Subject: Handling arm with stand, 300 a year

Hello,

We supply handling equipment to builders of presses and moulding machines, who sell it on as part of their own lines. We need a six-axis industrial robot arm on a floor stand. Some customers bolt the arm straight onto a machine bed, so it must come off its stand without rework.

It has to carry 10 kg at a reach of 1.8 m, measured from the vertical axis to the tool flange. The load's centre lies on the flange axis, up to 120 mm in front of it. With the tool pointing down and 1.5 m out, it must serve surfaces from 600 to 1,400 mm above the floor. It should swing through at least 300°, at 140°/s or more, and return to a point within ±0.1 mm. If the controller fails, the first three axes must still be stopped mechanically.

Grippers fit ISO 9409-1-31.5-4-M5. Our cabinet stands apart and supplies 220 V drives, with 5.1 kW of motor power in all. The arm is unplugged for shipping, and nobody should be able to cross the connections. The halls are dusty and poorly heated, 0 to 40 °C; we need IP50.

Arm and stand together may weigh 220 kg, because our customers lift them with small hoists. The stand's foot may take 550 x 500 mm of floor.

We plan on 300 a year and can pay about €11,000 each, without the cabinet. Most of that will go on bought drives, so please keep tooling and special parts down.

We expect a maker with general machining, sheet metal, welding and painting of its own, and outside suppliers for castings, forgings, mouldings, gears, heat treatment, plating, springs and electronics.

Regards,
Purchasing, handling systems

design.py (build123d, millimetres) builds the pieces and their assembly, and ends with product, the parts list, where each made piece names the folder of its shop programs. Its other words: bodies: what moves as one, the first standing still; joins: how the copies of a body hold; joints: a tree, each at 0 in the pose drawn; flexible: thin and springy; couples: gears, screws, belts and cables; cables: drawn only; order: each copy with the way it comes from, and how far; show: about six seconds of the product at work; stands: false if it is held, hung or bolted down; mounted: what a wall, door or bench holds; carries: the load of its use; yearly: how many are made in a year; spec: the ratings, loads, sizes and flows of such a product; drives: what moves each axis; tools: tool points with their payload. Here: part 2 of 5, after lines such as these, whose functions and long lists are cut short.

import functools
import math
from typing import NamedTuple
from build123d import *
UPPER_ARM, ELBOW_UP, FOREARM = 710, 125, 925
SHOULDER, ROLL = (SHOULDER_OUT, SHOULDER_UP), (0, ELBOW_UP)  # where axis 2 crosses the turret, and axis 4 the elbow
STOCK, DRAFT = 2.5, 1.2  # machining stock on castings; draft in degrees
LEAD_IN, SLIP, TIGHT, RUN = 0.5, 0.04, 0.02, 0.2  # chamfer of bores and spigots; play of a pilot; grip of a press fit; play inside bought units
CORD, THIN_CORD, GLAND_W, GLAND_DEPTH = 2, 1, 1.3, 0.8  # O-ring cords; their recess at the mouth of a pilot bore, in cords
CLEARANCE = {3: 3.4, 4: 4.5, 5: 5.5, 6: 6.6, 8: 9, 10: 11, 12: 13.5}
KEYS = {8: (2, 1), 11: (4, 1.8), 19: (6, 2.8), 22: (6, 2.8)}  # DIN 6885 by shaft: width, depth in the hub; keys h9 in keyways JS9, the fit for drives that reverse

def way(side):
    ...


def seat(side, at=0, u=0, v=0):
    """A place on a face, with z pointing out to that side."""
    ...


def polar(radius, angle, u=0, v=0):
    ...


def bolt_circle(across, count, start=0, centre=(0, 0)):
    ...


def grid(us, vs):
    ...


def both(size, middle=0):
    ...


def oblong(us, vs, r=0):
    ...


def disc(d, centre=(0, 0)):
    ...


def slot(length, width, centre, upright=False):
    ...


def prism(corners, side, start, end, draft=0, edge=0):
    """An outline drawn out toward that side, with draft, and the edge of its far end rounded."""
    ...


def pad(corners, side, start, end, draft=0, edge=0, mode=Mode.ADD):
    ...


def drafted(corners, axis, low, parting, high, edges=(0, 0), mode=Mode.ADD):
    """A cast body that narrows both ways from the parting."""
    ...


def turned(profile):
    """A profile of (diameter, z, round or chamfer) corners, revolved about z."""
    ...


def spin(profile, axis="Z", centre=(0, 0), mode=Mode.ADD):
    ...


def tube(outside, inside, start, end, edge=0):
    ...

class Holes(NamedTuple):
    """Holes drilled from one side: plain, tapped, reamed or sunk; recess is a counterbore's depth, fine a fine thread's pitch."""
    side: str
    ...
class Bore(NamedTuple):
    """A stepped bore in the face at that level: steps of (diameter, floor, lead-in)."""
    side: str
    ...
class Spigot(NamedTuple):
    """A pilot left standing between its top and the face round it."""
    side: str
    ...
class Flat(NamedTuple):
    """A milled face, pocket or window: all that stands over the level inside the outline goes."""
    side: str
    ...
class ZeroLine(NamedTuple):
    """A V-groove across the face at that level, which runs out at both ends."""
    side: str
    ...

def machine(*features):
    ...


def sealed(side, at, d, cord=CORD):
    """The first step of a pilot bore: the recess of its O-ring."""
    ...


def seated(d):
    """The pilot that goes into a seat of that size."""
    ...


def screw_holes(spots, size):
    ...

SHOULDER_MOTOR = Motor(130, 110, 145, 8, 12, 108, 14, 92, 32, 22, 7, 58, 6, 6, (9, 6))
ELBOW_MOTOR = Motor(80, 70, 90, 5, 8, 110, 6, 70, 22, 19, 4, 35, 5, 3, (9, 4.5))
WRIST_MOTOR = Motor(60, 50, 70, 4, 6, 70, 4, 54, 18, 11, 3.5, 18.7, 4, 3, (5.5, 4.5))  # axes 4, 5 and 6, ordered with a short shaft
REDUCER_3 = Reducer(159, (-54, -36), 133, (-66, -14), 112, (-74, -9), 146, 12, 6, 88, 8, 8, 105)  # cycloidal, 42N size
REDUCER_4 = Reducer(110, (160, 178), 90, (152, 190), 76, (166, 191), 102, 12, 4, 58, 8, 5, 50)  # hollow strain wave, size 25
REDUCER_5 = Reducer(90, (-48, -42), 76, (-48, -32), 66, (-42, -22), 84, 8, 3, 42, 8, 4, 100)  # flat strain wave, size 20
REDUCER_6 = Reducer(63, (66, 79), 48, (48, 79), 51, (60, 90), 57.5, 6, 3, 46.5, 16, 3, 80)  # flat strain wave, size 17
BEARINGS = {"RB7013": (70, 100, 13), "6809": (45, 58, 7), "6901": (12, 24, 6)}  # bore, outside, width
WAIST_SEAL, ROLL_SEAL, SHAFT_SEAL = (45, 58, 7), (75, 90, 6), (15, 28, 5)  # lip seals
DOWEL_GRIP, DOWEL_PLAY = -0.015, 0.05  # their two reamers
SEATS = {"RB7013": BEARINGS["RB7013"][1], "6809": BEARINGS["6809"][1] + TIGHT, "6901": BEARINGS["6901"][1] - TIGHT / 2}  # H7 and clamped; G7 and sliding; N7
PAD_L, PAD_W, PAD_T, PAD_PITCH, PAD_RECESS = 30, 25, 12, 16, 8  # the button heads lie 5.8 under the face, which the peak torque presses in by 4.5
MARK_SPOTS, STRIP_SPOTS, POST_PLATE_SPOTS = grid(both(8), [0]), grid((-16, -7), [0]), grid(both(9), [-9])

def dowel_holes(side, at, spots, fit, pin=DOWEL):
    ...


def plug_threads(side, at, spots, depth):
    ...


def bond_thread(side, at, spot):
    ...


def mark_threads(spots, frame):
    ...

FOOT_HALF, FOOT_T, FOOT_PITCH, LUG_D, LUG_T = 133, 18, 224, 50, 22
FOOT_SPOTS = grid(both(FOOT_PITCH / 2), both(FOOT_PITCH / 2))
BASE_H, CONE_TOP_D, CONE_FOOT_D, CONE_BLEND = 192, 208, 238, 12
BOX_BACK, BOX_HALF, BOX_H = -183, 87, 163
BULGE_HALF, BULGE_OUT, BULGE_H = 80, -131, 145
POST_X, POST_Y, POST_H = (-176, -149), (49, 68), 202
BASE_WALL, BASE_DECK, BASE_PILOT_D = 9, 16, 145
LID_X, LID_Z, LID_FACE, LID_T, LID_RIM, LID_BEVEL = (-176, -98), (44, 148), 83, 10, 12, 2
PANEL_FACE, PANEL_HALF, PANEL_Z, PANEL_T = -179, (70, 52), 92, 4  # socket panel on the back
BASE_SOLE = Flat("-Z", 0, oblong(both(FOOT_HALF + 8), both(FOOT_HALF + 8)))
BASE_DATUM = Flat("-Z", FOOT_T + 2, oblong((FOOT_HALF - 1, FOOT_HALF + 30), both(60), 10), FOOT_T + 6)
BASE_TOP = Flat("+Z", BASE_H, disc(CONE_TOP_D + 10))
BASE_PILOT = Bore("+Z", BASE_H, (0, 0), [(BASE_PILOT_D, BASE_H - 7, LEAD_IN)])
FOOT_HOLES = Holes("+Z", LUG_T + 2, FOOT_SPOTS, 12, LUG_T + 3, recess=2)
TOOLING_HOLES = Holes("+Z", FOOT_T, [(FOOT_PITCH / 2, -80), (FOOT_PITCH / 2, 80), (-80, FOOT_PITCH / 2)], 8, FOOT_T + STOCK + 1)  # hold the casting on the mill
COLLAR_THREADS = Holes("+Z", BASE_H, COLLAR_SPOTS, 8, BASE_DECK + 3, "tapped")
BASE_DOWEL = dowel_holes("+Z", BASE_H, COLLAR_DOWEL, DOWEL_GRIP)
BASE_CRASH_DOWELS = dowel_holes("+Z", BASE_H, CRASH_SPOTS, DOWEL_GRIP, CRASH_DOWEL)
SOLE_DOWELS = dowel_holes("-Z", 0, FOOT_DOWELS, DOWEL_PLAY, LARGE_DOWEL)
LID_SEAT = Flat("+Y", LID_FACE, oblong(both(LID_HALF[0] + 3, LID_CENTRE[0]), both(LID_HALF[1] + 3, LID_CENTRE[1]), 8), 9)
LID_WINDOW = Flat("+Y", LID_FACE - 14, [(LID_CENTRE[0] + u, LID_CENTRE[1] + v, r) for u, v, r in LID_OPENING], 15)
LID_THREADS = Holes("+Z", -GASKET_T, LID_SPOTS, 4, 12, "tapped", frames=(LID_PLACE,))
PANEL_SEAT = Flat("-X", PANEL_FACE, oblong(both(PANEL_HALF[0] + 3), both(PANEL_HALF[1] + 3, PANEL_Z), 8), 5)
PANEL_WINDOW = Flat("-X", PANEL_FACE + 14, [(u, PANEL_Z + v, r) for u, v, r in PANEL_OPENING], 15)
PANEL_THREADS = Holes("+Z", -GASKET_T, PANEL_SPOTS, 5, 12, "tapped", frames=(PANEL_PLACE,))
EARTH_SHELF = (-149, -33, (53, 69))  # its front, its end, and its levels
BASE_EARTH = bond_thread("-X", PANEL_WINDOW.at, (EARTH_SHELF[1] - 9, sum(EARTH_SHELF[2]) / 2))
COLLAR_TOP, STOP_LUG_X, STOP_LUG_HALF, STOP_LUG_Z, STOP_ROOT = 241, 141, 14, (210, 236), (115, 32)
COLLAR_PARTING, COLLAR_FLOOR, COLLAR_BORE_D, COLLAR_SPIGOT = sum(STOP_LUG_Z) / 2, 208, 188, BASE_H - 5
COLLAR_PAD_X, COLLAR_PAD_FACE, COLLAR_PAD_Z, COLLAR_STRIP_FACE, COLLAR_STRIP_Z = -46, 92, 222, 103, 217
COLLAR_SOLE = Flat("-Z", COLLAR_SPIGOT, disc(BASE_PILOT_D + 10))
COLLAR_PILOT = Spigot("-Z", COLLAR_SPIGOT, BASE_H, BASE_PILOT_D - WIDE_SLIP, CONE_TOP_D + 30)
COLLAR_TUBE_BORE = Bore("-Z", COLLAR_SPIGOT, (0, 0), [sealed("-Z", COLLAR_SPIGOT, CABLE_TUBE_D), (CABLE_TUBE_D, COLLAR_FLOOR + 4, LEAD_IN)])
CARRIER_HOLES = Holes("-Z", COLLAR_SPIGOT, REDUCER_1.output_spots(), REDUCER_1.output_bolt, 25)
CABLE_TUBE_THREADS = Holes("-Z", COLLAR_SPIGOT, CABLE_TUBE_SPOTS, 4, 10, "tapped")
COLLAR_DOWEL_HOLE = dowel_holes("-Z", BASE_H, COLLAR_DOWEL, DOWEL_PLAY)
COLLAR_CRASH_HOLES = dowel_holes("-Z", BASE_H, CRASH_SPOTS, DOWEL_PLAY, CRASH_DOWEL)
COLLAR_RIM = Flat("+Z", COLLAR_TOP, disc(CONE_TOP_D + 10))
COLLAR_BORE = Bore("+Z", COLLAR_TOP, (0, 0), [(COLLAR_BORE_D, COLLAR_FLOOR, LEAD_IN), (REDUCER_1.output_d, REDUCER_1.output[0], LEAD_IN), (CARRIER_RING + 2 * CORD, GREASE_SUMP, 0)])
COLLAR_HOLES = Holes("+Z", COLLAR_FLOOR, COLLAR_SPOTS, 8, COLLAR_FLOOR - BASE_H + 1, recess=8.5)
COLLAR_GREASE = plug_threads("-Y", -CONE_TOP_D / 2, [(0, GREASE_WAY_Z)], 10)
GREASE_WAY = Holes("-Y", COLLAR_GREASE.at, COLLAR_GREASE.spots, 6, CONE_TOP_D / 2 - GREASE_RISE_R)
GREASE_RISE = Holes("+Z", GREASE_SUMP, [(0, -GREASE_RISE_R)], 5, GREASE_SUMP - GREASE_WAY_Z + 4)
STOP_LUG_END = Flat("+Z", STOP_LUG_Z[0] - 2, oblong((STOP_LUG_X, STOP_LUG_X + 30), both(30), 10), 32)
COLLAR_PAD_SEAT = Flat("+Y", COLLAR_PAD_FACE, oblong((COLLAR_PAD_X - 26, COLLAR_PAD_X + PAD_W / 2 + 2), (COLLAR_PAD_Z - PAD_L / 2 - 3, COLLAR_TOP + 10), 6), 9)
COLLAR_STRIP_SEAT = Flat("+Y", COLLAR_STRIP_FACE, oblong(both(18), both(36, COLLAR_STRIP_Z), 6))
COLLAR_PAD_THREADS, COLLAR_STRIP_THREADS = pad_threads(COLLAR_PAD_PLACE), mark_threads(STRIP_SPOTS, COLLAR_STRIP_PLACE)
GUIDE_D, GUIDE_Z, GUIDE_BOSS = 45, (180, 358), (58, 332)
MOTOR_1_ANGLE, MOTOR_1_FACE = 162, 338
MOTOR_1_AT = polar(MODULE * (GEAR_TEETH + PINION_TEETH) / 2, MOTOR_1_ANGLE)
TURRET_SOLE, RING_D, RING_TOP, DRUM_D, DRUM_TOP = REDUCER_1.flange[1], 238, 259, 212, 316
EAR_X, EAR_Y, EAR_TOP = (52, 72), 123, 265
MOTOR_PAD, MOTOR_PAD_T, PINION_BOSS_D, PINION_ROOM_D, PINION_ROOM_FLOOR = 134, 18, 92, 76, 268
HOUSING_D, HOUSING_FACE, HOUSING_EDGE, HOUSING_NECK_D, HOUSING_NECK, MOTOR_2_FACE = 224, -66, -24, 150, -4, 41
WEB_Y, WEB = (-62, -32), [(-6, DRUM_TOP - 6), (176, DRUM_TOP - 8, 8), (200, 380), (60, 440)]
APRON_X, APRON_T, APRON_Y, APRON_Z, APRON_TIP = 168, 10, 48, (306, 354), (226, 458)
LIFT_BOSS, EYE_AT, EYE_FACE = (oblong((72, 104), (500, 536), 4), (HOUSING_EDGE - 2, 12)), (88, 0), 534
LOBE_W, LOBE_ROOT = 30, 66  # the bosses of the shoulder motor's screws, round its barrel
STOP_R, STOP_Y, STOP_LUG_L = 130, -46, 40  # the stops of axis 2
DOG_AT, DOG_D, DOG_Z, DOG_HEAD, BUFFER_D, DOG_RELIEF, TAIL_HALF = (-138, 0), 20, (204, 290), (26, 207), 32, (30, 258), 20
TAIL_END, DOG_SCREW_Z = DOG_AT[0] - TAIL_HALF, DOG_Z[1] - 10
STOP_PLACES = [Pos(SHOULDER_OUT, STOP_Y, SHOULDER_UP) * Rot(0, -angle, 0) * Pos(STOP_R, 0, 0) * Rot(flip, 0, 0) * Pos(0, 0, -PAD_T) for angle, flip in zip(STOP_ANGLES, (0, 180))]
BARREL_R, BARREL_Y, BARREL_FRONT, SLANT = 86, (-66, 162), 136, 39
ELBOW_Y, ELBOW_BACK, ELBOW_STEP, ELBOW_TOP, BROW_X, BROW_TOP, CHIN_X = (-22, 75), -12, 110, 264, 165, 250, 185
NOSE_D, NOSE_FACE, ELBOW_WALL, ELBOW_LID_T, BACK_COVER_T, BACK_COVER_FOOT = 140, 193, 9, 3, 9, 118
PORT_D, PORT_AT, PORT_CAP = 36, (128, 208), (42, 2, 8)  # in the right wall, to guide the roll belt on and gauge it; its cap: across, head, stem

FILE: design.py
POCKET_X, POCKET_Z, POCKET_FACE, GLAND_AT, GLAND_THREAD, GLAND_L = (32, 104), (114, 234), -56, (68, 200), 36, 46  # cable pocket on the right wall
MOTOR_3_FACE, MOTOR_3_WALL, MOTOR_PLATE_T, LEDGE_X = 20, 16, 4, 102


def egg(radius, front, corner):
    """The barrel's section: round about axis 3, with a flat top, a flat front and a slanted underside."""
    slope, turn = math.tan(math.radians(SLANT)), math.cos(math.radians(SLANT))
    return [(-radius, radius, radius), (-radius, -radius * slope - radius / turn, radius), (front, front * slope - radius / turn, 10), (front, radius, corner)]


def crowned(ys, foot, top, corner):
    """A section across the elbow, whose top falls away from the parting."""
    fall = math.tan(math.radians(DRAFT))
    return [(ys[0], foot), (ys[1], foot), (ys[1], top - ys[1] * fall, corner), (0, top), (ys[0], top + ys[0] * fall, corner)]


ELBOW_LID_OUTLINE = egg(BARREL_R - 2, BARREL_FRONT - 2, 22)
ELBOW_LID_SPOTS = [(0, 77), (88, 77), (127, 42), (88, -27), (0, -77), (-77, 0)]
ELBOW_LID_HOLES = Holes("-Z", 0, ELBOW_LID_SPOTS, 4, ELBOW_LID_T + 1, "sunk")
BACK_COVER_OUTLINE, BACK_COVER_BEVEL = oblong(ELBOW_Y, (BACK_COVER_FOOT, ELBOW_TOP - 1), 14), 0.8
BACK_COVER_SPOTS = grid((ELBOW_Y[0] + 5, ELBOW_Y[1] - 5), (140, 190, 240))
BACK_COVER_HOLES = Holes("-Z", 0, BACK_COVER_SPOTS, 4, BACK_COVER_T + 1, recess=4)
BACK_COVER_RECESS = Flat("+Z", 3, oblong((ELBOW_Y[0] + 12, ELBOW_Y[1] - 12), (BACK_COVER_FOOT + 10, ELBOW_TOP - 11), 8), BACK_COVER_T)

# ---------------------------------------------------------------- Conduit bracket, on the back of the turret's web
BRACKET_T, BRACKET_GLAND, BRACKET_SPOTS, BRACKET_FOOT = 6, (-12, 380), [(24, 338), (48, 338)], ((14, 82), (326, 350))
BRACKET_OUTLINE = [(58, 326, 4), (58, 350, 4), (14, 362, 10), (14, 406, 6), (-38, 406, 6), (-38, 354, 10), (12, 326, 10)]
BRACKET_CUTOUTS = [disc(GLAND_THREAD + 0.5, BRACKET_GLAND), *screw_holes(BRACKET_SPOTS, 5)]
BRACKET_PLACE = seat("-Y", WEB_Y[0])
BRACKET_SEAT = Flat("-Y", WEB_Y[0], oblong((BRACKET_FOOT[0][0] - 4, BRACKET_FOOT[0][1] + 4), (BRACKET_FOOT[1][0] - 4, BRACKET_FOOT[1][1] + 4), 9))
BRACKET_THREADS = Holes("-Y", WEB_Y[0], BRACKET_SPOTS, 5, 12, "tapped")
TURRET_EARTH = bond_thread("-Y", WEB_Y[0], (72, 338))
GLAND_SPOTS, GLAND_NOSE_D, GLAND_SPIGOT = bolt_circle(46, 4, 45), 37, 6
BRACKET_GLAND_THREADS = Holes("+Z", 0, GLAND_SPOTS, 3, BRACKET_T + 1.5, "tapped", frames=(Pos(*BRACKET_GLAND, BRACKET_T),))

# ---------------------------------------------------------------- Belts, 3M profile
BELT_PITCH, BELT_W, BELT_BACK, PITCH_LINE = 3, 6, 1.2, 0.38
GROOVE_DEPTH, GROOVE_R, GROOVE_FLANK, GROOVE_TIP_R = 1.28, 0.91, 7, 0.3  # the 3M pulley groove of JB/T 7512.2
SMALL_TEETH, BEND_TEETH, ROLL_TEETH = 30, 30, 60
ROLL_BELT, BEND_BELT, TWIST_BELT = 300, 420, 570
PULLEY_FACE, PULLEY_FLANGE, PULLEY_HUB_D, BELT_AT, WASHER_T = (11.7, 19), 1.5, 20, 12.4, 2.5  # from a motor's flange


def pulley_d(teeth):
    return round(teeth * BELT_PITCH / math.pi - 2 * PITCH_LINE, 2)


def belt_centres(length, driven):
    free, step = length - BELT_PITCH * (SMALL_TEETH + driven) / 2, BELT_PITCH * (driven - SMALL_TEETH) / math.pi
    return round((free + math.sqrt(free**2 - 2 * step**2)) / 4, 1)


def groove_spots(teeth):
    """The centres of the grooves' root arcs."""
    return bolt_circle(pulley_d(teeth) - 2 * (GROOVE_DEPTH - GROOVE_R), teeth)


def groove_side(teeth):
    """One side of the groove on +x: the middle of its root, the two ends of its flank, and the middle and the end of the tip's round."""
    tip, (root, _) = pulley_d(teeth) / 2, groove_spots(teeth)[0]
    foot, beside = (polar(r, 90 + GROOVE_FLANK, root) for r in (GROOVE_R, GROOVE_R + GROOVE_TIP_R))
    off_axis = Vector(beside).dot(Vector(polar(1, 90 + GROOVE_FLANK)))
    land = GROOVE_FLANK + math.degrees(math.asin(off_axis / (tip - GROOVE_TIP_R)))
    centre = polar(tip - GROOVE_TIP_R, land)
    return [(tip - GROOVE_DEPTH, 0), foot, *(polar(GROOVE_TIP_R, angle, *centre) for angle in (GROOVE_FLANK - 90, -45, land))]


def pulley_blank(teeth, start, over=0):
    d, flange = pulley_d(teeth), PULLEY_FACE[0] - PULLEY_FLANGE
    return [(WRIST_MOTOR.shaft, start, -0.3), (PULLEY_HUB_D, start, -0.3), (PULLEY_HUB_D, flange), (d + 5, flange), (d + 5, PULLEY_FACE[0]),
            (d + over, PULLEY_FACE[0]), (d + over, PULLEY_FACE[1]), (WRIST_MOTOR.shaft, PULLEY_FACE[1], -0.3)]


BEND_PULLEY_START = REDUCER_5.grip + 1
PULLEY_WASHER = tube(pulley_d(SMALL_TEETH) + 5, CLEARANCE[4], 0, WASHER_T)
PULLEY_WASHER_HOLE = Holes("+Z", WASHER_T, [(0, 0)], 4, WASHER_T + 1, "sunk")

# ---------------------------------------------------------------- Axis 4
MOTOR_4_Y, MOTOR_4_FACE = 24, LEDGE_X - MOTOR_PLATE_T
MOTOR_4_ANGLE = math.degrees(math.acos(MOTOR_4_Y / belt_centres(ROLL_BELT, ROLL_TEETH)))
MOTOR_4_AT = polar(belt_centres(ROLL_BELT, ROLL_TEETH), MOTOR_4_ANGLE, *ROLL)
ROLL_PLATE_SPOTS = [(6, 240), (42, 240), (54, 158)]
ROLL_PLATE_OUTLINE = [(-9, 170, 4), (45, 170, 3), (45, 148, 4), (63, 148, 4), (63, 249, 12), (-9, 249, 12)]
ROLL_PLATE_CUTOUTS = [disc(WRIST_MOTOR.pilot + 0.3, MOTOR_4_AT), *(slot(10, CLEARANCE[5], s, upright=True) for s in ROLL_PLATE_SPOTS)]
ROLL_PLATE_THREADS = Holes("-Z", 0, WRIST_MOTOR.bolts(MOTOR_4_AT), WRIST_MOTOR.screw, MOTOR_PLATE_T + 2, "tapped")
WAVE_4_END, WAVE_4_D, HOLLOW_D, ROLL_PULLEY_SPOTS = 145, 45, 29, bolt_circle(38, 6)
ROLL_PULLEY_FACE = (MOTOR_4_FACE + PULLEY_FACE[0], MOTOR_4_FACE + PULLEY_FACE[1])
ROLL_PULLEY_HOLES = Holes("-Z", ROLL_PULLEY_FACE[0], ROLL_PULLEY_SPOTS, 3, WAVE_4_END - ROLL_PULLEY_FACE[0] + 1, recess=6)


def roll_pulley_blank(over=0):
    d, (start, end) = pulley_d(ROLL_TEETH), ROLL_PULLEY_FACE
    return [(HOLLOW_D, start, -LEAD_IN), (d + over, start), (d + over, end), (d + 5, end), (d + 5, end + PULLEY_FLANGE), (WAVE_4_D + 5, end + PULLEY_FLANGE),
            (WAVE_4_D + 5, WAVE_4_END + 3, -LEAD_IN), (WAVE_4_D, WAVE_4_END + 3, -LEAD_IN), (WAVE_4_D, WAVE_4_END), (HOLLOW_D, WAVE_4_END)]


ROLL_RING_D, ROLL_RING_END, ROLL_HUB_D, ROLL_HUB_END, TUBE_PILOT_D = 132, 218, 124, 235, 46
ROLL_RING_SPOTS, TUBE_SPOTS, ROLL_DOWEL = bolt_circle(122, 12, 15), bolt_circle(104, 8, 22.5), [(52, 0)]
ROLL_RING_BORE = REDUCER_4.flange_d + 2
# A crossed roller bearing in the ring carries the forearm: 460 N m at the elbow's peak, against a static 1160
ROLL_BEARING_AT, ROLL_CAP_AT, ROLL_SHOULDER_D = 195, 210, 92
# Cap and hub bear on the bearing's rings alone, and stand off ring and spacer by this gap: 30 kN from 12 M4 at 2 N m, 48 kN from 8 M5 at 6 N m
PRESSER_GAP = 0.5
ROLL_RING_TOP, ROLL_JOURNAL_END = ROLL_CAP_AT - PRESSER_GAP, ROLL_BEARING_AT + PRESSER_GAP
ROLL_BEARING_END, ROLL_SEAL_AT = ROLL_BEARING_AT + BEARINGS["RB7013"][2], ROLL_RING_END - ROLL_SEAL[2] - 1
ROLL_RING = [(ROLL_SHOULDER_D, NOSE_FACE - 3, -LEAD_IN), (seated(ROLL_RING_BORE), NOSE_FACE - 3, -LEAD_IN), (seated(ROLL_RING_BORE), NOSE_FACE), (ROLL_RING_D, NOSE_FACE, -LEAD_IN), (ROLL_RING_D, ROLL_RING_TOP, -LEAD_IN),
             (SEATS["RB7013"], ROLL_RING_TOP, -LEAD_IN), (SEATS["RB7013"], ROLL_BEARING_AT), (ROLL_SHOULDER_D, ROLL_BEARING_AT)]
ROLL_CAP = [(ROLL_SHOULDER_D, ROLL_BEARING_END), (seated(SEATS["RB7013"]), ROLL_BEARING_END, -LEAD_IN), (seated(SEATS["RB7013"]), ROLL_CAP_AT), (ROLL_RING_D, ROLL_CAP_AT, -LEAD_IN), (ROLL_RING_D, ROLL_RING_END, -LEAD_IN),
            (ROLL_SEAL[1], ROLL_RING_END, -LEAD_IN), (ROLL_SEAL[1], ROLL_SEAL_AT), (ROLL_SEAL[1] - 6, ROLL_SEAL_AT), (ROLL_SEAL[1] - 6, ROLL_BEARING_END + 1), (ROLL_SHOULDER_D, ROLL_BEARING_END + 1)]
ROLL_RING_HOLES = Holes("+Z", ROLL_RING_TOP, ROLL_RING_SPOTS, 4, ROLL_RING_TOP - NOSE_FACE + 1)
ROLL_CAP_HOLES = Holes("+Z", ROLL_RING_END, ROLL_RING_SPOTS, 4, ROLL_RING_END - ROLL_CAP_AT + 1, recess=4.5)
# The spacer is faced to the gap that is measured between reducer and bearing, so that neither strains the other
OUTPUT_4_RECESS = HOLLOW_D + 4
ROLL_SPACER = [(HOLLOW_D, REDUCER_4.output[1] - 2, -0.3), (OUTPUT_4_RECESS - SLIP, REDUCER_4.output[1] - 2, -LEAD_IN), (OUTPUT_4_RECESS - SLIP, REDUCER_4.output[1]), (REDUCER_4.output_d, REDUCER_4.output[1], -LEAD_IN),
               (REDUCER_4.output_d, ROLL_BEARING_AT, -0.3), (HOLLOW_D, ROLL_BEARING_AT, -LEAD_IN)]
ROLL_SPACER_HOLES = Holes("+Z", ROLL_BEARING_AT, REDUCER_4.output_spots(), REDUCER_4.output_bolt, ROLL_BEARING_AT - REDUCER_4.output[1] + 1)
SLEEVE_D, SLEEVE_BORE, SLEEVE_END, SLEEVE_LIP = 27, 22, 104, 3  # guards the wrist cables inside the reducer
ROLL_JOURNAL_D = BEARINGS["RB7013"][0] - TIGHT
ROLL_HUB = [(SLEEVE_D, ROLL_JOURNAL_END, -LEAD_IN), (ROLL_JOURNAL_D, ROLL_JOURNAL_END, -1), (ROLL_JOURNAL_D, ROLL_BEARING_END), (ROLL_SEAL[0], ROLL_BEARING_END, -LEAD_IN), (ROLL_SEAL[0], ROLL_RING_END + 1),
            (ROLL_HUB_D, ROLL_RING_END + 1, -LEAD_IN), (ROLL_HUB_D, ROLL_HUB_END, -1), (TUBE_PILOT_D - SLIP, ROLL_HUB_END), (TUBE_PILOT_D - SLIP, ROLL_HUB_END + 4, -LEAD_IN), (SLEEVE_D, ROLL_HUB_END + 4, -LEAD_IN)]
ROLL_HUB_HOLES = Holes("+Z", ROLL_HUB_END, REDUCER_4.output_spots(), REDUCER_4.output_bolt, ROLL_HUB_END - ROLL_BEARING_AT + 1, recess=8)
ROLL_CAP_ZERO = ZeroLine("+X", ROLL_RING_D / 2, grid([0], (ROLL_CAP_AT - 2, ROLL_RING_END + 2)))
ROLL_HUB_ZERO = ZeroLine("+X", ROLL_HUB_D / 2, grid([0], (ROLL_RING_END - 1, ROLL_HUB_END + 2)))
TUBE_THREADS = Holes("+Z", ROLL_HUB_END, TUBE_SPOTS, 6, ROLL_HUB_END - ROLL_RING_END + 1, "tapped")
ROLL_HUB_DOWEL = dowel_holes("+Z", ROLL_HUB_END, ROLL_DOWEL, DOWEL_GRIP)
SLEEVE = [(SLEEVE_BORE, SLEEVE_END, -0.8), (SLEEVE_D - 1, SLEEVE_END, -LEAD_IN), (SLEEVE_D - 1, ROLL_RING_END), (SLEEVE_D + 0.08, ROLL_RING_END + 2), (SLEEVE_D + 0.08, ROLL_HUB_END + 4),
          (TUBE_PILOT_D - 1, ROLL_HUB_END + 4), (TUBE_PILOT_D - 1, ROLL_HUB_END + 4 + SLEEVE_LIP, -LEAD_IN), (SLEEVE_BORE, ROLL_HUB_END + 4 + SLEEVE_LIP, -1.5)]

ELBOW_SEAT_END = REDUCER_3.case[1] + 5  # the reducer's seat runs out into the cored grease room
BARREL_RIM = Flat("-Y", BARREL_Y[0], disc(2 * BARREL_R + 4))
ELBOW_BORE = Bore("-Y", BARREL_Y[0], (0, 0), [(REDUCER_3.flange_d + 2, REDUCER_3.flange[1], LEAD_IN), sealed("-Y", REDUCER_3.flange[1], REDUCER_3.pilot_d), (REDUCER_3.pilot_d, ELBOW_SEAT_END, LEAD_IN),
                  (ELBOW_MOTOR.pilot, MOTOR_3_FACE + STOCK + 0.5, 0)])
BARREL_ZERO = ZeroLine("-Y", BARREL_Y[0], grid((-BARREL_R - 3, -REDUCER_3.flange_d / 2 + 2), [0]))
PORT = Bore("-Y", ELBOW_Y[0], PORT_AT, [(PORT_D, ELBOW_Y[0] + ELBOW_WALL + 1, LEAD_IN)])
REDUCER_3_THREADS = Holes("-Y", REDUCER_3.flange[1], REDUCER_3.case_spots(), REDUCER_3.bolt, 14, "tapped")
GLAND_SEAT = Flat("-Y", POCKET_FACE, disc(GLAND_THREAD + 22, GLAND_AT))
GLAND_BORE = Bore("-Y", POCKET_FACE, GLAND_AT, [(GLAND_THREAD + 0.5, POCKET_FACE + 14, LEAD_IN)])
GLAND_PLACE = seat("-Y", POCKET_FACE, *GLAND_AT)
GLAND_THREADS = Holes("+Z", 0, GLAND_SPOTS, 3, 11, "tapped", frames=(GLAND_PLACE,))
BARREL_END = Flat("+Y", BARREL_Y[1], egg(BARREL_R + 2, BARREL_FRONT + 2, 22))
MOTOR_3_SEAT = Flat("+Y", MOTOR_3_FACE, oblong(both(ELBOW_MOTOR.frame / 2 + 3), both(ELBOW_MOTOR.frame / 2 + 3), 11))
MOTOR_3_BORE = Bore("+Y", MOTOR_3_FACE, (0, 0), [sealed("+Y", MOTOR_3_FACE, ELBOW_MOTOR.pilot, THIN_CORD), (ELBOW_MOTOR.pilot, MOTOR_3_FACE - 2, 0.3)])
MOTOR_3_THREADS = Holes("+Y", MOTOR_3_FACE, ELBOW_MOTOR.bolts(), ELBOW_MOTOR.screw, 10, "tapped")
ELBOW_OUTLET = plug_threads("-X", -BARREL_R - 0.5, [(-1, 0)], 16)
ELBOW_LID_THREADS = Holes("+Y", BARREL_Y[1], ELBOW_LID_SPOTS, 4, 11, "tapped")
NOSE_RIM = Flat("+X", NOSE_FACE, disc(NOSE_D + 4, ROLL))
ROLL_BORE = Bore("+X", NOSE_FACE, ROLL, [(ROLL_RING_BORE, REDUCER_4.flange[0], LEAD_IN), (REDUCER_4.pilot_d, REDUCER_4.case[0] - 2, LEAD_IN)])
REDUCER_4_THREADS = Holes("+X", REDUCER_4.flange[0], REDUCER_4.case_spots(ROLL), REDUCER_4.bolt, 9, "tapped")
ROLL_RING_THREADS = Holes("+X", NOSE_FACE, [(u, ELBOW_UP + v) for u, v in ROLL_RING_SPOTS], 4, 11, "tapped")
ELBOW_REAR = Flat("-X", ELBOW_BACK, oblong((ELBOW_Y[0] - 12, ELBOW_Y[1] + 12), (BACK_COVER_FOOT - 2, ELBOW_TOP + 12), 10), 5)
LEDGE = Flat("-X", LEDGE_X, oblong((ELBOW_Y[0] + ELBOW_WALL + 2, ELBOW_Y[1] - ELBOW_WALL - 2), (140, ELBOW_TOP - ELBOW_WALL - 2), 11))
BACK_COVER_THREADS = Holes("-X", ELBOW_BACK, BACK_COVER_SPOTS, 4, 9, "tapped")
LEDGE_THREADS = Holes("-X", LEDGE_X, ROLL_PLATE_SPOTS, 5, 10, "tapped")

# ---------------------------------------------------------------- Forearm tube and fork
TUBE_D, TUBE_FLARE_D, TUBE_FLANGE_D, TUBE_FLANGE_T = 82, 92, 122, 12
TUBE_WALL, TUBE_FOOT_T, FORK_PILOT_D = 6, 10, 60
FORK_BACK, FORK_R, FORK_HALF, CHEEK_IN, SLOT_BACK = 622, 64, 42, 32, 813
FORK_SPOTS, FORK_DOWEL = grid(both(24), both(50)), [(0, -52)]
# Near both ends of the bend the flange of reducer 6 dips between the cheeks, whose inner edges are set back for it
RELIEF_DEPTH, RELIEF_X, RELIEF_Z = 1.5, (4, -34, -49), (51, 70)  # x from axis 5: the two ends of its slope, and its back
BAY_X, BAY_HALF, WINDOW_X, WINDOW_HALF = (638, 806), 56, (648, 800), 37
HATCH_X, HATCH_HALF, HATCH_FACE, HATCH_T = (633, 773), 33, 68, 3
HATCH_SPOTS = grid((HATCH_X[0] + 7, sum(HATCH_X) / 2, HATCH_X[1] - 7), both(HATCH_HALF - 6.5))
HATCH_OUTLINE = oblong(HATCH_X, both(HATCH_HALF), 6)
HATCH_OPENING = oblong((HATCH_X[0] + 14, HATCH_X[1] - 14), both(HATCH_HALF - 13), 8)
COVER_H, COVER_RIM, COVER_WALL, COVER_EDGE, COVER_SCREW_R, NOSE_SCREWS = 26, 6, 3.5, 11, 58, (-40, 0, 40)
COVER_SPOTS = [*grid([FOREARM - 12 - 86 * k for k in range(4)], both(COVER_SCREW_R)), *(polar(COVER_SCREW_R, a, FOREARM) for a in NOSE_SCREWS)]
COVER_BOSS_D, SCALLOP_ANGLES, SCALLOP_R, SCALLOP_HALF = 14, both(31), (51, 81), 21  # two wide recesses in the slope of the nose


def scallop(angle, grow=0):
    return [(*polar(aside, angle + 90, *polar(out, angle, FOREARM)), r) for out, aside, r in oblong((SCALLOP_R[0] - grow, SCALLOP_R[1]), both(SCALLOP_HALF + grow), 6 + grow)]


SCALLOPS = [Flat("+Z", COVER_RIM, scallop(angle), COVER_H - COVER_RIM) for angle in SCALLOP_ANGLES]
COVER_FACE = Flat("-Z", 0, oblong((FORK_BACK - 4, FOREARM + FORK_R + 4), both(FORK_R + 4)))
COVER_HOLES = Holes("+Z", COVER_H, COVER_SPOTS, 4, COVER_H + 1, recess=COVER_H - COVER_RIM)
CHEEKS = [seat(side, FORK_HALF * sum(way(side))) for side in ("+Y", "-Y")]
MOTOR_5_X, MOTOR_6_X = FOREARM - belt_centres(BEND_BELT, BEND_TEETH), FOREARM - belt_centres(TWIST_BELT, BEND_TEETH)
WRIST_PLATE_SPOTS, WRIST_PLATE_OUTLINE = grid(both(20), both(43)), oblong(both(33), both(49), 5)
WRIST_PLATE_CUTOUTS = [disc(WRIST_MOTOR.pilot + 0.3), *(slot(9, CLEARANCE[4], s) for s in WRIST_PLATE_SPOTS)]
WRIST_PLATE_THREADS = Holes("-Z", 0, WRIST_MOTOR.bolts(), WRIST_MOTOR.screw, MOTOR_PLATE_T + 2, "tapped")
PLATE_6, PLATE_5 = CHEEKS[0] * Pos(MOTOR_6_X, 0, 0), CHEEKS[1] * Pos(MOTOR_5_X, 0, 0)
FORK_MARK_X = FOREARM - 37  # the wrist's line passes this plate's 30 degrees up, as a check
FORK_MARK_PLACE = seat("+Z", FORK_R - 1.5, FORK_MARK_X, FORK_HALF - 5)


def cheek_relief(side):
    (nose, foot, back), (low, high) = (FOREARM + x for x in RELIEF_X), (side * z for z in RELIEF_Z)
    return [(nose, high, 1.5), (foot, low, 6), (back, low, 6), (back, high, 3)]


def fork_outline(inset=0, corner=8):
    r = FORK_R - inset
    return [(FORK_BACK + inset, -r, corner), (FOREARM + r, -r, r), (FOREARM + r, r, r), (FORK_BACK + inset, r, corner)]


TUBE_ROOT = Flat("-X", ROLL_HUB_END, disc(TUBE_FLANGE_D + 6))
TUBE_BORE = Bore("-X", ROLL_HUB_END, (0, 0), [(TUBE_PILOT_D, ROLL_HUB_END + 4 + SLEEVE_LIP + 0.5, LEAD_IN)])  # its floor keeps the sleeve in
TUBE_ROOT_HOLES = Holes("+X", ROLL_HUB_END + TUBE_FLANGE_T, TUBE_SPOTS, 6, TUBE_FLANGE_T + 1, "sunk")
TUBE_ROOT_DOWEL = dowel_holes("-X", ROLL_HUB_END, ROLL_DOWEL, DOWEL_PLAY)._replace(depth=TUBE_FLANGE_T + 1)
TUBE_END = Flat("+X", FORK_BACK + 4, oblong(both(FORK_HALF + 4), both(FORK_R + 4)))
TUBE_PILOT = Spigot("+X", FORK_BACK + 4, FORK_BACK, FORK_PILOT_D - SLIP, 164)
TUBE_FOOT_HOLES = Holes("+X", FORK_BACK, FORK_SPOTS, 8, TUBE_FOOT_T + 3)
TUBE_FOOT_DOWEL = dowel_holes("+X", FORK_BACK, FORK_DOWEL, DOWEL_PLAY)._replace(depth=TUBE_FOOT_T + 2)
TUBE_FOOT_SEATS = [Flat(side, (TUBE_D / 2 + 1) * sum(way(side)), oblong((FORK_BACK - TUBE_FOOT_T - 18, FORK_BACK - TUBE_FOOT_T), both(FORK_HALF + 12), 8), FORK_R - TUBE_D / 2) for side in ("+Z", "-Z")]
FORK_SIDES = [Flat(side, FORK_HALF * sum(way(side)), fork_outline(-3)) for side in ("+Y", "-Y")]
CHEEK_BORES = [Bore(side, FORK_HALF * sum(way(side)), (FOREARM, 0), [(REDUCER_5.pilot_d, (CHEEK_IN - 1) * sum(way(side)), LEAD_IN)]) for side in ("+Y", "-Y")]
CAP_THREADS, REDUCER_5_THREADS = (Holes("+Z", 0, REDUCER_5.case_spots((FOREARM, 0)), REDUCER_5.bolt, 11.5, "tapped", frames=(cheek,)) for cheek in CHEEKS)
COVER_THREADS = Holes("+Z", 0, COVER_SPOTS, 4, 6.6, "tapped", frames=tuple(CHEEKS))
PLATE_6_THREADS, PLATE_5_THREADS = (Holes("+Z", 0, WRIST_PLATE_SPOTS, 4, 12, "tapped", frames=(place,)) for place in (PLATE_6, PLATE_5))
FORK_REAR = Flat("-X", FORK_BACK, oblong(both(FORK_HALF + 6), both(FORK_R + 4)))
FORK_BORE = Bore("-X", FORK_BACK, (0, 0), [(FORK_PILOT_D, BAY_X[0] + 1, LEAD_IN)])
FORK_THREADS = Holes("-X", FORK_BACK, FORK_SPOTS, 8, BAY_X[0] - FORK_BACK + 3, "tapped")
FORK_DOWEL_HOLE = dowel_holes("-X", FORK_BACK, FORK_DOWEL, DOWEL_GRIP)
HATCH_SEAT = Flat("+Z", HATCH_FACE, oblong((HATCH_X[0] - 4, HATCH_X[1] + 4), both(HATCH_HALF + 4)))
HATCH_WINDOW = Flat("+Z", BAY_HALF - 1, HATCH_OPENING, HATCH_FACE - BAY_HALF + 2)
HATCH_THREADS = Holes("+Z", HATCH_FACE, HATCH_SPOTS, 4, 8, "tapped")
FORK_MARK_SEAT = Flat("+Z", FORK_R - 1.5, oblong(both(16, FORK_MARK_X), (CHEEK_IN - 8, FORK_HALF + 8), 6))
FORK_MARK_THREADS = mark_threads(MARK_SPOTS, FORK_MARK_PLACE)
BEND_ZERO = ZeroLine("+Z", FORK_R - 0.3, grid([FOREARM], (CHEEK_IN - 3, FORK_HALF + 4)))  # beside the line of the wrist's plate
PLUG_NOTCHES = [Flat(side, (CHEEK_IN - 1) * sum(way(side)), oblong(both(15, x), (WINDOW_HALF - 12, 50), 7), FORK_HALF - CHEEK_IN + 2) for side, x in (("+Y", MOTOR_5_X), ("-Y", MOTOR_6_X))]  # for the encoders' plugs

# ---------------------------------------------------------------- Wrist
BODY_R, BODY_HALF, NECK_HALF, BODY_END, BODY_PAD_X = 50, 30, 36, REDUCER_6.flange[0], (-15, 22)
GEAR_CASE_D, GEAR_CASE_FLOOR, TRUNNION_D, TRUNNION_SEAT, TRUNNION_SPOTS = 54, -16.5, 72, 24, bolt_circle(62.5, 4, 45)
BODY_MARK_PLACE = seat("+Z", BODY_R + 1, 0, 21)
BODY_STRIP_Y = -12
BODY_STRIP_PLACE = seat("+Z", NECK_HALF - 1, BODY_END + 1, BODY_STRIP_Y)
BODY_SIDES = [Flat(side, BODY_HALF * sum(way(side)), oblong((-BODY_R - 4, BODY_END + 6), both(BODY_R + 8))) for side in ("+Y", "-Y")]

GEAR_CASE = Bore("+Y", BODY_HALF, (0, 0), [(TRUNNION_D, TRUNNION_SEAT, LEAD_IN), sealed("+Y", TRUNNION_SEAT, GEAR_CASE_D, THIN_CORD), (GEAR_CASE_D, GEAR_CASE_FLOOR, LEAD_IN)])
WRIST_GREASE = [plug_threads(side, -BODY_R + 0.3, [(0, 0)], BODY_R - GEAR_CASE_D / 2 + 2) for side in ("-X", "-Z")]
BODY_HOLES = Holes("+Y", GEAR_CASE_FLOOR, REDUCER_5.output_spots(), REDUCER_5.output_bolt, 10, "sunk")
TRUNNION_THREADS = Holes("+Y", TRUNNION_SEAT, TRUNNION_SPOTS, 3, 8.5, "tapped")
BEND_BORE = Bore("-Y", -BODY_HALF, (0, 0), [(REDUCER_5.output_d, REDUCER_5.output[1], LEAD_IN)])
BODY_NOSE = Flat("+X", BODY_END, oblong(both(BODY_HALF + 6), both(NECK_HALF + 4)))
TWIST_BORE = Bore("+X", BODY_END, (0, 0), [sealed("+X", BODY_END, REDUCER_6.pilot_d, THIN_CORD), (REDUCER_6.pilot_d, REDUCER_6.case[0] - 1, LEAD_IN), (32, 20, 0)])
REDUCER_6_THREADS = Holes("+X", BODY_END, REDUCER_6.case_spots(), REDUCER_6.bolt, 8.5, "tapped")
BODY_MARK_SEAT = Flat("+Z", BODY_R + 1, oblong((BODY_PAD_X[0] - 8, BODY_PAD_X[1] + 8), both(BODY_HALF + 8), 6))
BODY_STRIP_SEAT = Flat("+Z", NECK_HALF - 1, oblong((BODY_END - 22, BODY_END + 10), both(BODY_HALF + 8), 6))
BODY_MARK_THREADS, BODY_STRIP_THREADS = mark_threads(MARK_SPOTS, BODY_MARK_PLACE), mark_threads(STRIP_SPOTS, BODY_STRIP_PLACE)

SUPPORT_AT, SHAFT_BEARINGS, SHIM_T, CAP_T = 34, (26.5, 41.5), 1.5, 4  # along axis 5
WAVE_WASHER, WAVE_GAP, WAVE_PRESS, WAVE_PITCH = (57.5, 52, 0.5), 2, 0.2, 27  # the support bearing slides in its cap, against this washer
SUPPORT_END, TRUNNION_END = SUPPORT_AT + BEARINGS["6809"][2], SHAFT_BEARINGS[1] + BEARINGS["6901"][2]
SUPPORT_JOURNAL_D = BEARINGS["6809"][0] + TIGHT / 2  # k5, for a bearing with C3 clearance
SPACER_Z = (SHAFT_BEARINGS[0] + BEARINGS["6901"][2], SHAFT_BEARINGS[1])
SHAFT_SEAL_FLOOR = SHAFT_BEARINGS[0] - 0.5  # a lip seal on the cross shaft's collar keeps the gears' grease from bearings and belt
TRUNNION = [(SHAFT_SEAL[1], TRUNNION_SEAT - 5, -1), (GEAR_CASE_D - SLIP, TRUNNION_SEAT - 5, -LEAD_IN), (GEAR_CASE_D - SLIP, TRUNNION_SEAT), (TRUNNION_D - 0.4, TRUNNION_SEAT, -0.3), (TRUNNION_D - 0.4, BODY_HALF + 1, -0.3),
            (48, BODY_HALF + 1), (48, SUPPORT_AT), (SUPPORT_JOURNAL_D, SUPPORT_AT), (SUPPORT_JOURNAL_D, SUPPORT_END + 1), (BEARINGS["6809"][0] - 1, SUPPORT_END + 2), (BEARINGS["6809"][0] - 1, TRUNNION_END, -LEAD_IN),
            (SEATS["6901"], TRUNNION_END, -LEAD_IN), (SEATS["6901"], SPACER_Z[1]), (21, SPACER_Z[1]), (21, SPACER_Z[0]), (SEATS["6901"], SPACER_Z[0]),
            (SEATS["6901"], SHAFT_SEAL_FLOOR, -LEAD_IN), (SHAFT_SEAL[1], SHAFT_SEAL_FLOOR)]
TRUNNION_HOLES = Holes("+Z", BODY_HALF + 1, TRUNNION_SPOTS, 3, 8, recess=3.5)
BEARING_CAP = [(SEATS["6809"], CHEEK_IN + 1, -LEAD_IN), (REDUCER_5.pilot_d - SLIP, CHEEK_IN + 1, -LEAD_IN), (REDUCER_5.pilot_d - SLIP, FORK_HALF), (REDUCER_5.flange_d + 2, FORK_HALF, -0.3),
               (REDUCER_5.flange_d + 2, FORK_HALF + CAP_T, -LEAD_IN), (WAVE_WASHER[1], FORK_HALF + CAP_T, -LEAD_IN), (WAVE_WASHER[1], SUPPORT_END + WAVE_GAP), (SEATS["6809"], SUPPORT_END + WAVE_GAP)]
CAP_HOLES = Holes("+Z", FORK_HALF + CAP_T, REDUCER_5.case_spots(), REDUCER_5.bolt, CAP_T + 1)
SPACER = tube(15.5, BEARINGS["6901"][0] + 0.1, *SPACER_Z)

BEVEL_MODULE, BEVEL_TEETH, BEVEL_FACE, BEVEL_ADDENDUM, BEVEL_DEDENDUM, BEVEL_BACKLASH = 2, 14, 5.5, 1.7, 2.2, 0.16  # mitre pair, case hardened and lapped together
BEVEL_BORE, BEVEL_Z, BEVEL_HUB_D, BEVEL_WASHER = 8, (11.5, 20), 16, (12, 3.2, 1)  # from the apex
BEVEL_SHIM = (14, BEVEL_BORE, 0.5)  # behind each gear, picked to set the backlash
BEVEL_SHOULDER = BEVEL_Z[1] + BEVEL_SHIM[2]
BEVEL_R = BEVEL_MODULE * BEVEL_TEETH / 2
BEVEL_TOE = 1 - BEVEL_FACE / (BEVEL_R * math.sqrt(2))


def back_cone(height, scale=1):
    """Diameter and z of the point that stands so high over the pitch cone, on the back cone or nearer the apex."""
    return 2 * scale * (BEVEL_R + height / math.sqrt(2)), scale * (BEVEL_R - height / math.sqrt(2))


BEVEL_DISH = back_cone(BEVEL_ADDENDUM, BEVEL_TOE)[0] - 2 * (BEVEL_Z[0] - back_cone(BEVEL_ADDENDUM, BEVEL_TOE)[1])
BEVEL_BLANK = [(BEVEL_BORE, BEVEL_Z[0], -0.3), (BEVEL_DISH, BEVEL_Z[0]), (*back_cone(BEVEL_ADDENDUM, BEVEL_TOE), -0.3), back_cone(BEVEL_ADDENDUM), back_cone(-2 * BEVEL_DEDENDUM),
               (BEVEL_HUB_D, back_cone(-2 * BEVEL_DEDENDUM)[1]), (BEVEL_HUB_D, BEVEL_Z[1], -0.3), (BEVEL_BORE, BEVEL_Z[1], -0.3)]
SHAFT_ENDS = (BEVEL_Z[0] + 0.3, FORK_HALF + WRIST_MOTOR.shaft_end)
CROSS_SHAFT = [(0, SHAFT_ENDS[0]), (BEVEL_BORE - 0.02, SHAFT_ENDS[0], -0.3), (BEVEL_BORE - 0.02, BEVEL_SHOULDER), (SHAFT_SEAL[0], BEVEL_SHOULDER),
               (SHAFT_SEAL[0], SHAFT_BEARINGS[0] - 1), (SHAFT_SEAL[0] - 0.8, SHAFT_BEARINGS[0]), (BEARINGS["6901"][0], SHAFT_BEARINGS[0]),
               (BEARINGS["6901"][0], TRUNNION_END + 1, -0.3), (WRIST_MOTOR.shaft - 0.02, TRUNNION_END + 1), (WRIST_MOTOR.shaft - 0.02, SHAFT_ENDS[1], -0.3), (0, SHAFT_ENDS[1])]
BEVEL_KEY, PULLEY_KEY = (16, 6), (54.5, 10)  # middle and length
KEY_SEATS = [Flat("+X", shaft / 2 + KEYS[shaft][1] - RUN - KEYS[shaft][0], slot(length, KEYS[shaft][0], (0, middle), upright=True)) for shaft, (middle, length) in ((BEVEL_BORE, BEVEL_KEY), (WRIST_MOTOR.shaft, PULLEY_KEY))]
BEVEL_THREAD = Holes("-Z", SHAFT_ENDS[0], [(0, 0)], 3, 8, "tapped")
SHAFT_THREAD = Holes("+Z", SHAFT_ENDS[1], [(0, 0)], 4, 9, "tapped")

# Tool flange to ISO 9409-1-31.5-4-M5: the boss 40 h8 x 6, which stands 3 over the screw heads, the recess 20 H7 and the dowel hole 5 H7
FLANGE_D, FLANGE_END, TOOL_BOSS_D, TOOL_FACE, FLANGE_RECESS_D, FLANGE_PILOT_D, TOOL_CIRCLE = 56, 100, 40, 106, 20, 30, 31.5
TOOL_GRIP = 12  # two of the tool's screws stand in their threads, ready for a plate so thick
TOOL_FLANGE = [(FLANGE_RECESS_D, REDUCER_6.output[1] - 2, -LEAD_IN), (FLANGE_PILOT_D - SLIP, REDUCER_6.output[1] - 2, -LEAD_IN), (FLANGE_PILOT_D - SLIP, REDUCER_6.output[1]),
               (FLANGE_D, REDUCER_6.output[1], -LEAD_IN), (FLANGE_D, FLANGE_END, -LEAD_IN), (TOOL_BOSS_D - SLIP / 2, FLANGE_END), (TOOL_BOSS_D - SLIP / 2, TOOL_FACE, -LEAD_IN), (FLANGE_RECESS_D, TOOL_FACE, -LEAD_IN)]
FLANGE_HOLES = Holes("+Z", FLANGE_END, REDUCER_6.output_spots(), REDUCER_6.output_bolt, FLANGE_END - REDUCER_6.output[1] + 1)
TOOL_THREADS = Holes("+Z", TOOL_FACE, bolt_circle(TOOL_CIRCLE, 4, 45), 5, 10, "tapped")
TOOL_DOWEL = Holes("+Z", TOOL_FACE, [(TOOL_CIRCLE / 2, 0)], 5, 6, "reamed")
TWIST_ZERO = ZeroLine("+Y", math.sqrt((FLANGE_D / 2)**2 - BODY_STRIP_Y**2), grid([BODY_STRIP_Y], (REDUCER_6.output[1] - 3, FLANGE_END + 3)))  # in line with the wrist's strip


# ---------------------------------------------------------------- Castings: the skin with its stock, the cored room, the piece as machined
def blend(shape, radius, above=-math.inf):
    """Rounds the corner where the last feature meets the rest."""
    fillet([edge for edge in shape.edges(Select.NEW) if edge.center().Z > above], radius)


@functools.cache
def base_skin():
    with BuildPart() as skin:
        spin([(0, FOOT_T), (CONE_FOOT_D, FOOT_T), (CONE_TOP_D, BASE_H + STOCK), (0, BASE_H + STOCK)])
        pad(oblong((BOX_BACK, -40), both(BOX_HALF - 0.5), 12), "+Z", FOOT_T, BOX_H, DRAFT, 6)
        blend(skin, 8, FOOT_T + 1)
        pad(oblong(both(BULGE_HALF), (BULGE_OUT, -40), 8), "+Z", FOOT_T, BULGE_H, DRAFT, 3)
        blend(skin, 4, FOOT_T + 1)
        spin([(0, 10), (2 * FOOT_HALF - 3, 10), (2 * FOOT_HALF - 3, FOOT_T), (CONE_FOOT_D, FOOT_T, CONE_BLEND), (CONE_TOP_D, BASE_H + STOCK), (0, BASE_H + STOCK)])
        pad(oblong(both(FOOT_HALF), both(FOOT_HALF), 24), "-Z", FOOT_T, -STOCK, DRAFT)
        for spot in FOOT_SPOTS:
            spin([(0, -STOCK), (LUG_D - 1, -STOCK), (LUG_D, FOOT_T), (LUG_D - 1, LUG_T + 1, 2), (0, LUG_T + 1)], centre=spot)
        for ys in (POST_Y, (-POST_Y[1], -POST_Y[0])):
            pad(oblong(POST_X, ys, 3), "+Z", BOX_H - 6, POST_H, DRAFT, 1.5)
    return skin.part


@functools.cache
def base_room():
    mouth = BASE_PILOT_D - 2 * STOCK
    with BuildPart() as room:
        spin([(0, -30), (CONE_FOOT_D - 2 * BASE_WALL - 4, -30), (CONE_FOOT_D - 2 * BASE_WALL, FOOT_T), (CONE_TOP_D - 2 * BASE_WALL + 2, BASE_H - BASE_DECK, 4),
              (mouth, BASE_H - BASE_DECK), (mouth - 2, BASE_H + 30), (0, BASE_H + 30)])
        pad(oblong((PANEL_FACE + BASE_WALL + 1, -40), both(LID_FACE - BASE_WALL - 1), 6), "+Z", FOOT_T + BASE_WALL, BOX_H - BASE_WALL, edge=4)
        pad(oblong(both(BULGE_HALF - BASE_WALL - 1), (BULGE_OUT + BASE_WALL + 1, -40), 6), "+Z", FOOT_T, BULGE_H - BASE_WALL, edge=4)
        pad(oblong((PANEL_FACE, EARTH_SHELF[0]), EARTH_SHELF[2], 4), "+Y", -LID_FACE, EARTH_SHELF[1], DRAFT, 2, Mode.SUBTRACT)
    return room.part


def make_base():
    with BuildPart() as base:
        add(base_skin())
        add(base_room(), mode=Mode.SUBTRACT)
        machine(BASE_SOLE, BASE_DATUM, BASE_TOP, BASE_PILOT, FOOT_HOLES, TOOLING_HOLES, COLLAR_THREADS, BASE_DOWEL, BASE_CRASH_DOWELS, SOLE_DOWELS)
        machine(LID_SEAT, LID_WINDOW, LID_THREADS, PANEL_SEAT, PANEL_WINDOW, PANEL_THREADS, BASE_EARTH)
    return base.part


@functools.cache
def collar_skin():
    top, sole = COLLAR_TOP + STOCK, BASE_H - STOCK
    with BuildPart() as skin:
        spin([(0, COLLAR_SPIGOT - STOCK), (BASE_PILOT_D + 2 * STOCK, COLLAR_SPIGOT - STOCK), (BASE_PILOT_D + 2 * STOCK + 1, sole), (CONE_TOP_D - 0.5, sole), (CONE_TOP_D + 1, COLLAR_PARTING),
              (CONE_TOP_D, top), (0, top)])
        drafted(oblong((98, STOP_LUG_X + STOCK), both(STOP_LUG_HALF), 2), "Z", STOP_LUG_Z[0], COLLAR_PARTING, STOP_LUG_Z[1], (1, 1))
        drafted(oblong((96, STOP_ROOT[0]), both(STOP_ROOT[1]), 3), "Z", STOP_LUG_Z[0] + 2, COLLAR_PARTING, STOP_LUG_Z[1] + 2, (1, 1))
        boss = both(PAD_W / 2 + 2, COLLAR_PAD_X)
        drafted([(boss[0], 76), (boss[1], 88), (boss[1], COLLAR_PAD_FACE + STOCK, 2), (boss[0], COLLAR_PAD_FACE + STOCK, 2)], "Z", COLLAR_PAD_Z - PAD_L / 2 - 1, COLLAR_PARTING, COLLAR_PAD_Z + PAD_L / 2 + 1)
    return skin.part


@functools.cache
def collar_room():
    inside = COLLAR_BORE_D - 2 * STOCK
    return turned([(0, COLLAR_FLOOR + STOCK), (inside - 2, COLLAR_FLOOR + STOCK, 4), (inside, COLLAR_TOP + STOCK), (inside - 2, COLLAR_TOP + 30), (0, COLLAR_TOP + 30)])


def make_collar():
    with BuildPart() as collar:
        add(collar_skin())
        add(collar_room(), mode=Mode.SUBTRACT)
        machine(COLLAR_SOLE, COLLAR_PILOT, COLLAR_TUBE_BORE, CARRIER_HOLES, CABLE_TUBE_THREADS, COLLAR_DOWEL_HOLE, COLLAR_CRASH_HOLES)
        machine(COLLAR_RIM, COLLAR_BORE, COLLAR_HOLES, STOP_LUG_END, COLLAR_PAD_SEAT, COLLAR_STRIP_SEAT, COLLAR_PAD_THREADS, COLLAR_STRIP_THREADS)
        machine(GREASE_RISE, COLLAR_GREASE, GREASE_WAY)
    return collar.part


@functools.cache
def turret_apron():
    """The wall under the shoulder motor, which sweeps up into the housing."""
    with BuildPart() as apron:
        pad([(APRON_X - APRON_T, APRON_Z[0]), (APRON_X, APRON_Z[0], 3), (APRON_X, APRON_Z[1] - 2, 25), (APRON_TIP[0], 400, 40), (APRON_TIP[0], APRON_TIP[1]),
             (APRON_TIP[0] - 20, APRON_TIP[1]), (APRON_TIP[0] - 20, 398), (APRON_X - APRON_T, APRON_Z[1] + 3, 30)], "+Y", WEB_Y[1] - 2, APRON_Y + 1)
        pad([(WEB_Y[1] - 4, APRON_Z[0] - 2), (APRON_Y, APRON_Z[0] - 2), (APRON_Y, APRON_Z[1], 6), (34, 404, 60), (HOUSING_NECK - 1, APRON_TIP[1] + 2), (WEB_Y[1] - 4, APRON_TIP[1] + 2)],
            "+X", APRON_X - 20, APRON_TIP[0] + 10, mode=Mode.INTERSECT)
    return apron.part


def motor_barrel():
    """The section under the shoulder motor: round, with a lobe at each screw."""
    tip, half, corners = (SHOULDER_MOTOR.circle + LOBE_W) / 2, LOBE_W / 2, []
    for angle in range(45, 360, 90):
        corners.append((*polar(MOTOR_PAD / 2 + 5, angle - 45, *SHOULDER), 60))
        corners += [(*polar(aside, angle + 90, *polar(out, angle, *SHOULDER)), r) for out, aside, r in ((LOBE_ROOT, -half, 7), (tip, -half, half - 1), (tip, half, half - 1), (LOBE_ROOT, half, 7))]
    return corners


@functools.cache
def turret_skin():
    sole = TURRET_SOLE - STOCK
    with BuildPart() as skin:
        spin([(0, HOUSING_FACE - STOCK), (HOUSING_D, HOUSING_FACE - STOCK), (HOUSING_D - 1, HOUSING_EDGE, 8), (HOUSING_NECK_D, HOUSING_NECK, 10), (110, HOUSING_NECK + 2), (0, HOUSING_NECK + 2)], "Y", SHOULDER)
        pad(motor_barrel(), "+Y", HOUSING_EDGE, MOTOR_2_FACE + STOCK, DRAFT)
        blend(skin, 5)
        pad(LIFT_BOSS[0], "+Y", *LIFT_BOSS[1], edge=2)
        for place in STOP_PLACES:
            add(place * prism([(-24, 0), (PAD_L / 2 + 1, 0, 2), (PAD_L / 2 - 1, -STOP_LUG_L + 18, 6), (-12, -STOP_LUG_L - 14), (-40, -STOP_LUG_L)], "+Y", *both(PAD_W / 2 + 2)))
        pad(WEB, "+Y", *WEB_Y, edge=3)
        pad(oblong(*BRACKET_FOOT, 6), "-Y", WEB_Y[0] + 4, WEB_Y[0] - STOCK)
        add(turret_apron())
        pad(oblong((40, APRON_X - 2), (WEB_Y[1] - 3, APRON_Y - 0.5)), "+Z", APRON_Z[0] + 1, DRUM_TOP - 0.5)
        spin([(0, sole), (RING_D, sole), (RING_D - 1, RING_TOP, 2), (DRUM_D, RING_TOP, 4), (DRUM_D - 2, DRUM_TOP, 4), (0, DRUM_TOP)])
        for xs in (EAR_X, (-EAR_X[1], -EAR_X[0])):
            pad(oblong(xs, both(EAR_Y), 2), "+Z", sole, EAR_TOP, DRAFT, 1)
        pad(oblong((TAIL_END - 0.5, -90), (-TAIL_HALF - 0.5, MOTOR_1_AT[1] + 2), 10), "+Z", sole, DOG_Z[1], DRAFT, 2)
        boss = GUIDE_BOSS[0] / 2
        pad([(-boss, WEB_Y[1] - 6, 3), (boss, WEB_Y[1] - 6, 3), (boss, boss, boss - 1), (-boss, boss, boss - 1)], "+Z", DRUM_TOP - 2, GUIDE_BOSS[1], edge=2)
        spin([(0, sole), (PINION_BOSS_D, sole), (PINION_BOSS_D, MOTOR_1_FACE - MOTOR_PAD_T, 8), (PINION_BOSS_D + 20, MOTOR_1_FACE - MOTOR_PAD_T), (PINION_BOSS_D + 20, MOTOR_1_FACE), (0, MOTOR_1_FACE)], centre=MOTOR_1_AT)
        pad(oblong((MOTOR_1_AT[0] - 20, MOTOR_1_AT[0] + MOTOR_PAD / 2 - 1), both(MOTOR_PAD / 2 - 1, MOTOR_1_AT[1]), 12), "+Z", DRUM_TOP - 6, MOTOR_1_FACE)
        pad(oblong(both(MOTOR_PAD / 2, MOTOR_1_AT[0]), both(MOTOR_PAD / 2, MOTOR_1_AT[1]), 12), "+Z", MOTOR_1_FACE - MOTOR_PAD_T, MOTOR_1_FACE + STOCK)
    return skin.part
